We need a small round vacuum suction cup for pick-and-place robots that handle smooth moulded and pressed parts, some with a film of oil on them. We make gripper components on our own lines and can pay for tooling. Reckon on 100,000 a year. It's a wear part that customers buy by the bag, so cost matters a lot, but a leaking cup stops a line.

It screws into our existing holder, which also brings the vacuum: an M4 x 0.7 port, 3 mm deep, countersunk to 4.3 mm, in a flat seat 9.5 mm across. No tape or sealant at the machine, please, and nothing loose to drop when a cup is changed. Holders stand on 13 mm centres, and the cup may stick out no more than 10 mm below the seat. Keep it under 2.5 g. It has to be fitted by hand with a common tool while its neighbours stay in place.

Rate it for a 250 g part lifted from above, 9.8 N of straight holding force and 14.5 N sideways. It must not come apart at a 20 N pull. Vacuum is normally -70 kPa and can reach -95 kPa, in air at -10 to 70 °C. The flat spots we grip are 12 mm across, and the robot places within 0.5 mm. Other parts are domed, down to 20 mm radius, or lie up to 4 degrees out of level. No metal may touch them. If any of these fight each other, tell me which.

The designer's answer:

## What a 12 mm flat spot allows

The robot places within 0.5 mm, so the footprint can be 11 mm at most. I make the lip 10.5 mm across its rim, which leaves 0.25 mm all round for spreading, and 10 mm at the sealing edge.

That area is 78.5 mm². It gives 78.5 × 0.07 = 5.5 N at -70 kPa and 7.5 N at -95 kPa, before losses. The brief's 9.8 N needs 140 mm² at -70 kPa, a sealing edge of 13.4 mm. So the holding force excludes both the 12 mm flat spot and the 13 mm centres. I keep to the flat spot, because a lip that hangs over its edge holds nothing, and I report the shortfall.

The joints are still sized for the full ratings: 20 N of pull and 14.5 N from the side.

## The choices

| Question | Taken | Alternative | Why it loses |
|---|---|---|---|
| Lip | 10 mm sealing edge | 13.4 mm, for 9.8 N | wider than the flat spot and the 13 mm centres |
| Flexibility | one skirt on a waist | bellows | a second skirt and waist add 2.6 mm; 8.9 mm of projection becomes 11.5 mm, against 10 mm |
| Rubber to metal | snapped over a barbed head | bonded in the mould | connectors to prime and load in every press cycle, besides the washers |
| Seal at the holder | rubber inside a metal washer | plain rubber washer | the rubber relaxes and the thread loses its clamping force |
| Connector | brass | moulded plastic | at normal tightening the stud's core carries 68 MPa all the time, and plastic creeps |

## Domes and slanted parts

A dome of 20 mm radius rises 20 - √(20² - 5²) = 0.64 mm into a 10 mm mouth. Drawing down takes an estimated 0.6 mm more. The hollow is therefore 1.4 mm deep, with a 25 degree flank.

Above the skirt the rubber narrows to a waist of 8.2 mm, so the skirt can tip on a slanted part. Four degrees across 10 mm is a height difference of 0.7 mm. Between the hollow's roof and the connector lies a 2.0 mm rubber floor, which keeps metal off the workpiece.

## Holding rubber on metal

The connector has a 9.2 mm flange, a 4.5 mm neck and a 6.5 mm head. The cup's bores are 0.4 mm smaller than neck and head. Its locking step is 2.0 mm long on a 1.7 mm neck, so outside its entry chamfer it is squeezed by up to 15%, and it seals without glue.

To go on, the 4.1 mm bore stretches over the 6.5 mm head, by 59%. Nitrile takes that, and a 30 degree lead on the head opens the way. Under the 20 N pull, the flat back of the head, from 4.5 to 5.9 mm inside its rounded edge, has 11.4 mm² and presses on the step with at least 1.8 MPa, as the step's own edges are rounded too. That needs a pull test, and the rubber joint needs one with the side load.

The side load acts 7.4 mm below the holder's seat: 14.5 × 7.4 = 107 N mm. At 0.25 N m the stud clamps with some 310 N, of which 25 N squeezes the rubber. The washer would start to open on one side at 285 N × 1.9 mm = 540 N mm, where 1.9 mm is the core radius of its lower face, so the joint stays shut.

## Sealing the port without tape

A parallel thread leaks along its flanks, so the seal goes on the flat seat. Rubber in the hole of a 1.0 mm washer has a bead on each face. It stands 1.3 mm high, and flange and holder squeeze it to 1.0 mm, or 23%. After that the force runs from metal to metal, so ageing rubber can't slacken the stud.

The washer has a second use. The thread ends 0.85 mm from the flange, so its run-out stays inside the washer and out of the port.

The rubber also has a thin inner lip with a 3.7 mm bore. It stretches 8% over the M4 thread and drops into a 3.5 mm relief behind it, so the ring stays on a cup that is off its holder.

## Tightening where no spanner fits

The cup is 11.4 mm across its parting ridge. On 13 mm centres that leaves 1.6 mm between neighbours, and the flange is buried in rubber anyway. So a 2.5 mm hexagon key goes in from below. It measures 2.9 mm across corners and passes a 3.0 mm throat in the rubber into a socket in head and neck. Air takes the same way, then a 2.0 mm bore through the stud. There is no hose or cable.

Tightening is 0.25 N m, with 0.5 N m as the limit. At the limit:

- **Clamping force:** 0.5 / (0.2 × 0.004) = 625 N.
- **Stud core:** 3.14 mm outside and 2.0 mm inside give 4.6 mm², so 136 MPa in tension. If the core takes the whole torque, 98 MPa of shear makes that 218 MPa combined, against a yield of about 310 MPa.
- **Thread:** the stud enters by 2.3 mm. Chamfer and countersink leave about 1.2 mm of full thread, so 625 / (π × 3.14 × 1.2 × 0.75) = 70 MPa in shear.
- **Washer:** the bare land from 8.6 to 9.2 mm has 8.4 mm², so 75 MPa, against a yield of about 190 MPa.
- **Flange:** an estimated 185 MPa, and 270 MPa in its corner, still to be tested. This is the tightest place.

## Pieces and processes at 100,000 a year

| Piece | Material | Process | What that asks of the shape |
|---|---|---|---|
| Cup | nitrile rubber, 60 Shore A | transfer moulded in a three-plate tool | ridge at the upper parting; collar tapered from 10.8 to 10.4 mm; skirt able to fold past the waist |
| Connector | brass C360, nickel plated | turned from bar, broached, tumbled, barrel plated | thread that stops short of the flange; round pilot hole for the broach |
| Washer | aluminium 5052-H32 | pierced and blanked, hole sized and chamfered, tumbled | flat strip, one chamfer |
| Seal | nitrile rubber, 60 Shore A | moulded in the primed washer | bare metal land on which the tool shuts |

Nitrile stands the oil film and suits the temperature range at a low price. The connector has a through bore and two undercuts, which suits a bar automatic better than heading or casting. Aluminium would make it lighter, but the mass limit doesn't ask for that, and free-cutting brass threads cleanly. There are no bought parts.

## Assembly and change

1. Mould the seal in its washer.
2. Wet the connector's head and push it into the cup until the step snaps behind it.
3. Push the ring over the stud until its lip drops into the relief.
4. Test for leaks on a plate and on a dome, and pack with the lip unloaded.

At the robot, the key spins the cup in freely for nearly three turns until the ring touches, since fingers don't fit between the neighbours. The last 154 degrees then bring it to a solid stop. A worn cup is replaced whole.

## Against the brief

| Target | Verdict |
|---|---|
| 9.8 N holding force | Missed: 5.5 N in theory at -70 kPa; I expect it to let go at 4.8 N, and at 6.2 N at -95 kPa |
| 14.5 N sideways | Missed as grip: at 5.5 N it would need a friction coefficient of 2.6 |
| 250 g lifted from above | Missed as a working payload: 4.8 / 2.45 N is a factor just under 2 at rest. A factor of 4 allows 4.8 / 4 = 1.2 N, or 120 g, and I would rate it at 110 g |
| 20 N without coming apart | To be tested |
| 12 mm flat spot, placed within 0.5 mm | To be tested: the lip is 10.5 mm relaxed, with 0.25 mm all round for spreading under vacuum |
| 13 mm centres | Met: 11.4 mm |
| 10 mm below the seat | Met: 8.9 mm |
| Under 2.5 g | Met: brass 160 mm³ × 8.5 mg = 1.4 g, cup about 0.5 g, ring 0.1 g; about 2 g |
| Holder port and seat | Met: 2.3 mm of stud in 3 mm, 9.2 mm washer on 9.5 mm |
| Tight without sealant, down to -95 kPa | To be tested |
| 20 mm domes, 4 degrees of slant | To be tested |
| -10 to 70 °C, oil film | To be tested |
| Fitted by hand, nothing loose | By hand: open, as a common 2.5 mm key fits but doesn't stop at 0.5 N m. Nothing loose: to be tested, as only the thin lip pulls the ring off a seat to which its rubber has stuck |
| No metal on the workpiece | Met: 2.0 mm rubber floor |
| Low cost | Not costed: tooling and piece prices at 100,000 a year have to be worked out before release |

Two weak spots remain. The hollow M4 stud is small, and a full hand's force on the key would twist it off, so I print both torques on the bag: 0.25 N m to tighten, 0.5 N m as the limit. A plain key shows neither, so the buyer has to say whether a preset torque driver with a 2.5 mm bit counts as a common tool. If not, the connector and the washer need stronger metals, worked out for a hand's force. And the grip is about half of what was asked. Before release the buyer has to choose: either the cup is sold at 110 g, once a pull at -70 kPa has confirmed the 4.8 N, or the flat spot and the holders' spacing have to grow; a wider skirt could then use the same connector.

Neither answers the side load: even with a dry friction coefficient of 0.5 it takes 14.5 / 0.5 = 29 N of grip, a 23 mm sealing edge at -70 kPa. Rubber-faced stops on the gripper, which cost room beside the holders, have to catch the part's edge on every side before the cup can be released for 14.5 N sideways. Where they sit has to be worked out from the parts' outlines and the room on the gripper, which the brief doesn't give. The model doesn't have the wider skirt or the stops yet.

design.py (build123d, millimetres) builds the pieces and their assembly, and ends with product, the parts list, where each made piece names the folder of its shop programs. Its other words: bodies: what moves as one, the first standing still; joins: how the copies of a body hold; joints: a tree, each at 0 in the pose drawn; holds_by: the pair that keeps a setting, or hand, or load; stops: copies that meet at the end of a range; order: each copy with the way it comes from, and how far; show: about six seconds of the product at work; stands: false if it is held, hung or bolted down; mounted: what a wall, door or bench holds; hosted: borne by the machine named in part_of; part_of: the larger machine; in_place: wound, tied or threaded where it sits; limbs: a latch, tab or flap that bends as part of its piece; carries: the load of its use; yearly: how many are made in a year; spec: the ratings, loads, sizes and flows of such a product; turn: leaves its place by turning; drives: what moves each axis; tools: tool points with their payload.

FILE: design.py
"""Round vacuum suction cup on a hollow M4 connector, with a captive bonded sealing ring."""
from math import radians, tan

from build123d import *


# Connector; its origin is the middle of the flange's upper face
THREAD_D = 4.0
PITCH = 0.7
STUD_L = 3.3
TIP_CHAMFER = 0.6
BORE_D = 2.0
COUNTERSINK_D = 2.6
SINK_ANGLE = 90
RUNOUT_L = 0.85  # the thread ends this far from the flange, within the washer's thickness
RELIEF_D = 3.5  # takes the sealing ring's lip
RELIEF_W = 0.8  # lets the threading tool run out and the trailing lip drop in
FLANGE_D = 9.2  # backs the washer out to its rim
FLANGE_T = 1.3
FLANGE_R = 0.1
NECK_D = 4.5
NECK_L = 1.7
HEAD_D = 6.5
HEAD_L = 1.5
LEAD_L = 1.0
LEAD_ANGLE = 30
EDGE_R = 0.3  # on flange and barb, and inside the cup
SOCKET_AF = 2.55  # for an ISO 2936 key of 2.5 mm
SOCKET_DEPTH = 2.5
PILOT_D = 2.6
PILOT_DEPTH = 3.0
SOCKET_MOUTH_D = 3.2
DRILL_POINT = 140

# Cup; its origin is the middle of the lip's plane
MOUTH_D = 10.0
LAND_D = 10.2
LIP_D = 10.5
LIP_T = 0.5
SKIRT_H = 1.5
SKIRT_R = 0.3
WAIST_D = 8.2
WAIST_R = 0.4
COLLAR_Z = 2.6
COLLAR_LOW_D = 10.4
COLLAR_TOP_D = 10.8
COLLAR_R = 0.6
RIDGE_D = 11.4
RIDGE_Z = 7.2
RIDGE_T = 0.1
RIDGE_ROOT_T = 0.3
SHOULDER_ANGLE = 50
SHOULDER_R = 0.9
TOP_D = 9.8  # leaves a land round the mouth in place of a feather edge
CUP_H = 8.4
SEAT_MOUTH_D = 9.4  # clears the washer and leads the flange in
FLANGE_Z = 7.9  # the flange's upper face
HOLLOW_DEPTH = 1.4
HOLLOW_ANGLE = 25
HOLLOW_R = 0.5
THROAT_D = 3.0  # lets the air and the key through
GRIP = 0.4  # the collar's bores are this much under neck and head
STEP_SQUEEZE = 0.3  # the collar's step is this much longer than the neck
ENTRY_CHAMFER = 0.8

# Sealing ring: a bonded seal, a flat washer with the rubber moulded in its hole; both have the connector's origin
WASHER_D = 9.2
WASHER_T = 1.0  # covers the thread's run-out; its lower edge lies in the cup's mouth
WASHER_HOLE_D = 7.6
FACING_D = 8.6  # leaves a bare land, on which the mould shuts and the holder bears
RECESS_D = 6.2
RECESS_DEPTH = 0.6
RECESS_R = 0.1
FUNNEL_D = 4.7
SEAL_BORE_D = 3.7  # passes the thread with 8% of stretch, and then lies free in the relief
SEAL_LIP_D = 4.4  # at the lip's root
SEAL_LIP_T = 0.25
BEAD_H = 0.15  # proud of each face of the washer: holder and flange squeeze the rubber by 23%
BEAD_W = 0.4
BEAD_R = 0.2
ROOM_H = 0.1  # beside the beads the rubber lies this far within the washer, so that it can bulge
ROOM_R = 0.5

# Sizes that follow
NECK_END = FLANGE_T + NECK_L
SPIGOT_L = NECK_END + HEAD_L
NOSE_D = HEAD_D - 2 * LEAD_L * tan(radians(LEAD_ANGLE))
RELIEF_DEPTH = (THREAD_D - RELIEF_D) / 2
WASHER_TOP = BEAD_H + WASHER_T
SEAL_H = WASHER_TOP + BEAD_H
SEAL_LIP_TOP = BEAD_H + SEAL_LIP_T
FACING_DEPTH = (FACING_D - WASHER_HOLE_D) / 2 / tan(radians(SINK_ANGLE / 2))
HEIGHT = FLANGE_Z + STUD_L

# Movements
FREE_TURN = round(360 * (STUD_L - SEAL_H) / PITCH)  # until the ring touches the holder
FULL_TURN = round(360 * (STUD_L - WASHER_T) / PITCH)  # until the washer is clamped between holder and flange
RING_FLOAT = RELIEF_W + (SEAL_BORE_D - RELIEF_D) / 2 - SEAL_LIP_TOP  # until the ring's lip catches behind the thread
TILT = 5  # of the skirt, on a slanted workpiece

UPWARD = (Align.CENTER, Align.CENTER, Align.MIN)


def corners(sketch, *places):
    """The corners of a half section that lie at these (radius, height)."""
    return [sketch.vertices().sort_by_distance((r, z, 0))[0] for r, z in places]


def cup_outside():
    """Half section of the cup's skin: lip, skirt, waist, collar, parting ridge and shoulder."""
    shoulder_drop = (COLLAR_TOP_D - TOP_D) / 2 * tan(radians(SHOULDER_ANGLE))
    skirt_root = (WAIST_D / 2, SKIRT_H)
    waist_top = (WAIST_D / 2, COLLAR_Z)
    collar_foot = (COLLAR_LOW_D / 2, COLLAR_Z)
    shoulder = (COLLAR_TOP_D / 2, CUP_H - shoulder_drop)
    ridge = [(COLLAR_TOP_D / 2, RIDGE_Z - RIDGE_ROOT_T), (RIDGE_D / 2, RIDGE_Z - RIDGE_T),
             (RIDGE_D / 2, RIDGE_Z), (COLLAR_TOP_D / 2, RIDGE_Z)]
    with BuildSketch(Plane.XZ) as section:
        Polygon((0, 0), (LAND_D / 2, 0), (LIP_D / 2, LIP_T), skirt_root, waist_top, collar_foot,
                *ridge, shoulder, (TOP_D / 2, CUP_H), (0, CUP_H), align=None)
        fillet(corners(section, skirt_root), SKIRT_R)
        fillet(corners(section, waist_top), WAIST_R)
        fillet(corners(section, collar_foot), COLLAR_R)
        fillet(corners(section, shoulder), SHOULDER_R)
    return section.sketch


def cup_pocket():
    """Half section of the room for the connector: flange seat, locking step and head pocket."""
    seat, step, floor = FLANGE_Z - FLANGE_T, FLANGE_Z - NECK_END - STEP_SQUEEZE, FLANGE_Z - SPIGOT_L
    neck, head = (NECK_D - GRIP) / 2, (HEAD_D - GRIP) / 2
    with BuildSketch(Plane.XZ) as section:
        Polygon((0, floor), (head, floor), (head, step), (neck, step), (neck, seat),
                (FLANGE_D / 2, seat), (SEAT_MOUTH_D / 2, CUP_H), (0, CUP_H), align=None)
        chamfer(corners(section, (neck, seat)), ENTRY_CHAMFER)
        fillet(corners(section, (head, floor), (head, step), (neck, step), (FLANGE_D / 2, seat)), EDGE_R)
    return section.sketch


def cup_hollow():
    """Half section of the suction hollow and of the throat that leads up from it."""
    roof_edge = (MOUTH_D / 2 - HOLLOW_DEPTH / tan(radians(HOLLOW_ANGLE)), HOLLOW_DEPTH)
    floor = FLANGE_Z - SPIGOT_L
    with BuildSketch(Plane.XZ) as section:
        Polygon((0, 0), (MOUTH_D / 2, 0), roof_edge, (THROAT_D / 2, HOLLOW_DEPTH),
                (THROAT_D / 2, floor), (0, floor), align=None)
        fillet(corners(section, roof_edge), HOLLOW_R)
        fillet(corners(section, (THROAT_D / 2, HOLLOW_DEPTH)), EDGE_R)
    return section.sketch


def make_cup():
    outside, pocket, hollow = cup_outside(), cup_pocket(), cup_hollow()
    with BuildPart() as cup:
        revolve(outside, Axis.Z)
        revolve(pocket, Axis.Z, mode=Mode.SUBTRACT)
        revolve(hollow, Axis.Z, mode=Mode.SUBTRACT)
    return cup.part


def make_connector():
    tip = (THREAD_D / 2, STUD_L)
    flange_back, flange_face = (FLANGE_D / 2, -FLANGE_T), (FLANGE_D / 2, 0)
    barb = (HEAD_D / 2, -NECK_END)
    with BuildPart() as connector:
        # Head, neck, flange, relief and stud
        with BuildSketch(Plane.XZ) as section:
            Polygon((0, -SPIGOT_L), (NOSE_D / 2, -SPIGOT_L), (HEAD_D / 2, LEAD_L - SPIGOT_L), barb,
                    (NECK_D / 2, -NECK_END), (NECK_D / 2, -FLANGE_T), flange_back, flange_face,
                    (RELIEF_D / 2, 0), (RELIEF_D / 2, RELIEF_W), (THREAD_D / 2, RELIEF_W + RELIEF_DEPTH),
                    tip, (0, STUD_L), align=None)
            chamfer(corners(section, tip), TIP_CHAMFER)
            fillet(corners(section, barb, flange_back), EDGE_R)
            fillet(corners(section, flange_face), FLANGE_R)
        revolve(axis=Axis.Z)
        # Air passage
        with Locations((0, 0, STUD_L)):
            CounterSinkHole(BORE_D / 2, COUNTERSINK_D / 2, counter_sink_angle=SINK_ANGLE)
        # Key socket in its pilot hole
        nose = Plane((0, 0, -SPIGOT_L), x_dir=(1, 0, 0), z_dir=(0, 0, -1))
        with Locations(nose):
            CounterSinkHole(PILOT_D / 2, SOCKET_MOUTH_D / 2, PILOT_DEPTH, counter_sink_angle=SINK_ANGLE)
        with Locations((0, 0, PILOT_DEPTH - SPIGOT_L)):
            Cone(PILOT_D / 2, 0, PILOT_D / 2 / tan(radians(DRILL_POINT / 2)), align=UPWARD, mode=Mode.SUBTRACT)
        with BuildSketch(nose):
            RegularPolygon(SOCKET_AF / 2, 6, major_radius=False)
        extrude(amount=-SOCKET_DEPTH, mode=Mode.SUBTRACT)
    return connector.part


def make_washer():
    with BuildPart() as washer:
        # Both faces are free of rubber: they carry the stud's clamping force and limit the beads' squeeze
        with BuildSketch(Plane.XY.offset(BEAD_H)):
            Circle(WASHER_D / 2)
        extrude(amount=WASHER_T)
        # Hole and chamfer, to which the seal is bonded
        with Locations((0, 0, WASHER_TOP)):
            CounterSinkHole(WASHER_HOLE_D / 2, FACING_D / 2, counter_sink_angle=SINK_ANGLE)
    return washer.part


def make_seal():
    floor = SEAL_H - RECESS_DEPTH
    bead_in, bead_out, bond = RECESS_D / 2, RECESS_D / 2 + BEAD_W, WASHER_HOLE_D / 2
    flank = bond - bead_out
    lower_bead = [(bead_in, 0), (bead_out, 0)]
    upper_bead = [(bead_out, SEAL_H), (bead_in, SEAL_H)]
    room, lip_root = (bond, WASHER_TOP - ROOM_H), (SEAL_LIP_D / 2, SEAL_LIP_TOP)
    with BuildPart() as seal:
        # Two beads back to back, for flange and holder, and a web whose lip snaps into the relief
        with BuildSketch(Plane.XZ) as section:
            Polygon((SEAL_BORE_D / 2, BEAD_H), (bead_in - flank, BEAD_H), *lower_bead, (bond, BEAD_H + ROOM_H),
                    (bond, WASHER_TOP - FACING_DEPTH), (FACING_D / 2, WASHER_TOP), room, *upper_bead,
                    (bead_in, floor), (FUNNEL_D / 2, floor), lip_root, (SEAL_BORE_D / 2, SEAL_LIP_TOP), align=None)
            fillet(corners(section, *lower_bead, *upper_bead), BEAD_R)
            fillet(corners(section, room), ROOM_R)
            fillet(corners(section, (bead_in, floor), lip_root), RECESS_R)
        revolve(axis=Axis.Z)
    return seal.part


if __name__ == "__main__":
    assembly = Compound(children=[
        Location((0, 0, 0)) * make_cup(),  # Cup-1
        Location((0, 0, FLANGE_Z)) * make_connector(),  # Connector-1
        Location((0, 0, FLANGE_Z)) * make_seal(),  # Seal-1
        Location((0, 0, FLANGE_Z)) * make_washer(),  # Washer-1
    ])

product = {
    "name": "Vacuum suction cup with M4 connector",
    "yearly": 100000,
    "part_of": "suction gripper",
    "pieces": {
        # Both rubbers are 60 Shore A, for -10 to 70 C.
        "Cup": {"folder": "cup", "material": "rubber NBR", "finish": "#505050 rubber"},
        "Connector": {"folder": "connector", "material": "brass C360", "finish": "nickel",
                      "threads": [{"male": True, "d": THREAD_D, "pitch": PITCH,
                                   "from": [0, 0, STUD_L], "to": [0, 0, RUNOUT_L]}]},
        # The washer is primed so that the seal bonds to it; the primer is no step of its own
        "Seal": {"folder": "seal", "material": "rubber NBR", "finish": "black rubber"},
        "Washer": {"folder": "washer", "material": "aluminium 5052-H32", "finish": "#a0a0a0 aluminium"},
    },
    "bodies": {"ring": ["Seal-1", "Washer-1"], "cup": ["Cup-1", "Connector-1"]},
    # The ring is captive too: its lip is snapped behind the thread, and can turn there.
    "joins": [["Cup-1", "Connector-1", "snap"], ["Seal-1", "Washer-1", "overmould"]],
    # The stud screws into the holder, which is not drawn, and is tightened to 0.25 N m, 0.5 at most.
    # The first 25 N squeeze both beads; the rest goes metal to metal through the washer, at 75 MPa at most.
    "joints": [{"name": "screw in", "type": "turn-slide", "on": "ring", "moves": "cup", "at": [0, 0, FLANGE_Z],
                "axis": [0, 0, 1], "range": {"turn": [0, FULL_TURN], "slide": [-RING_FLOAT, BEAD_H]}, "hosted": True,
                "holds_by": ["Seal-1", "Connector-1"]}],  # once tight, thread and clamped washer hold it
    "stops": [{"joint": "screw in.slide", "at": BEAD_H, "between": ["Connector-1", "Washer-1"]},
              {"joint": "screw in.slide", "at": -RING_FLOAT, "between": ["Connector-1", "Seal-1"]}],
    "limbs": [{"name": "Cup-skirt", "of": "Cup-1", "box": [[-LIP_D, -LIP_D, -LIP_T], [LIP_D, LIP_D, SKIRT_H]],
               "at": [0, 0, SKIRT_H], "axis": [0, 1, 0], "range": [-TILT, TILT]}],
    "order": [
        {"put": ["Connector-1"]},
        {"put": ["Cup-1"], "from": [0, 0, -1], "travel": CUP_H},
        {"group": "sealing ring", "steps": [{"put": ["Washer-1"]}, {"put": ["Seal-1"], "in_place": "poured"}]},
        {"put": ["@sealing ring"], "from": [0, 0, 1], "travel": STUD_L + SEAL_H},
    ],
    "show": [
        {"move": {"screw in.turn": FREE_TURN}, "seconds": 1.5},
        {"move": {"screw in.turn": FULL_TURN, "screw in.slide": BEAD_H}, "seconds": 1},
        {"move": {"Cup-skirt": TILT}, "seconds": 1},
        {"move": {"Cup-skirt": -TILT}, "seconds": 1.5},
        {"move": {"Cup-skirt": 0}, "seconds": 1},
    ],
    "stands": False,
    "mounted": ["Connector-1", "Seal-1"],
    # No drives or cables: the only supply is the holder's vacuum, 0 to -95 kPa, through the stud.
    "drives": [],
    # This 10 mm lip lets go at 4.8 N at -70 kPa and 6.2 N at -95 kPa, so it reaches neither 9.8 N nor the side load.
    "tools": [{"on": "Cup-1", "at": [0, 0, 0], "payload_kg": 0.25}],
    "carries": [{"on": ["Cup-1"], "newtons": 9.8}],
    "spec": {
        "size": [RIDGE_D, RIDGE_D, HEIGHT],
        "grams": 1.9,
        "mates": [["Connector-1", "M4"]],
        # Pull-off proof load, and side load
        "loads": [{"on": "Cup-1", "newtons": 20, "way": [0, 0, -1], "at": [0, 0, SKIRT_H]},
                  {"on": "Cup-1", "newtons": 14.5, "way": [1, 0, 0], "at": [0, 0, SKIRT_H]}],
        "flows": [{"of": "air", "bar": -0.95, "in": [0, 0, LIP_T], "out": [0, 0, HEIGHT - TIP_CHAMFER],
                   "bore": BORE_D}],
    },
}
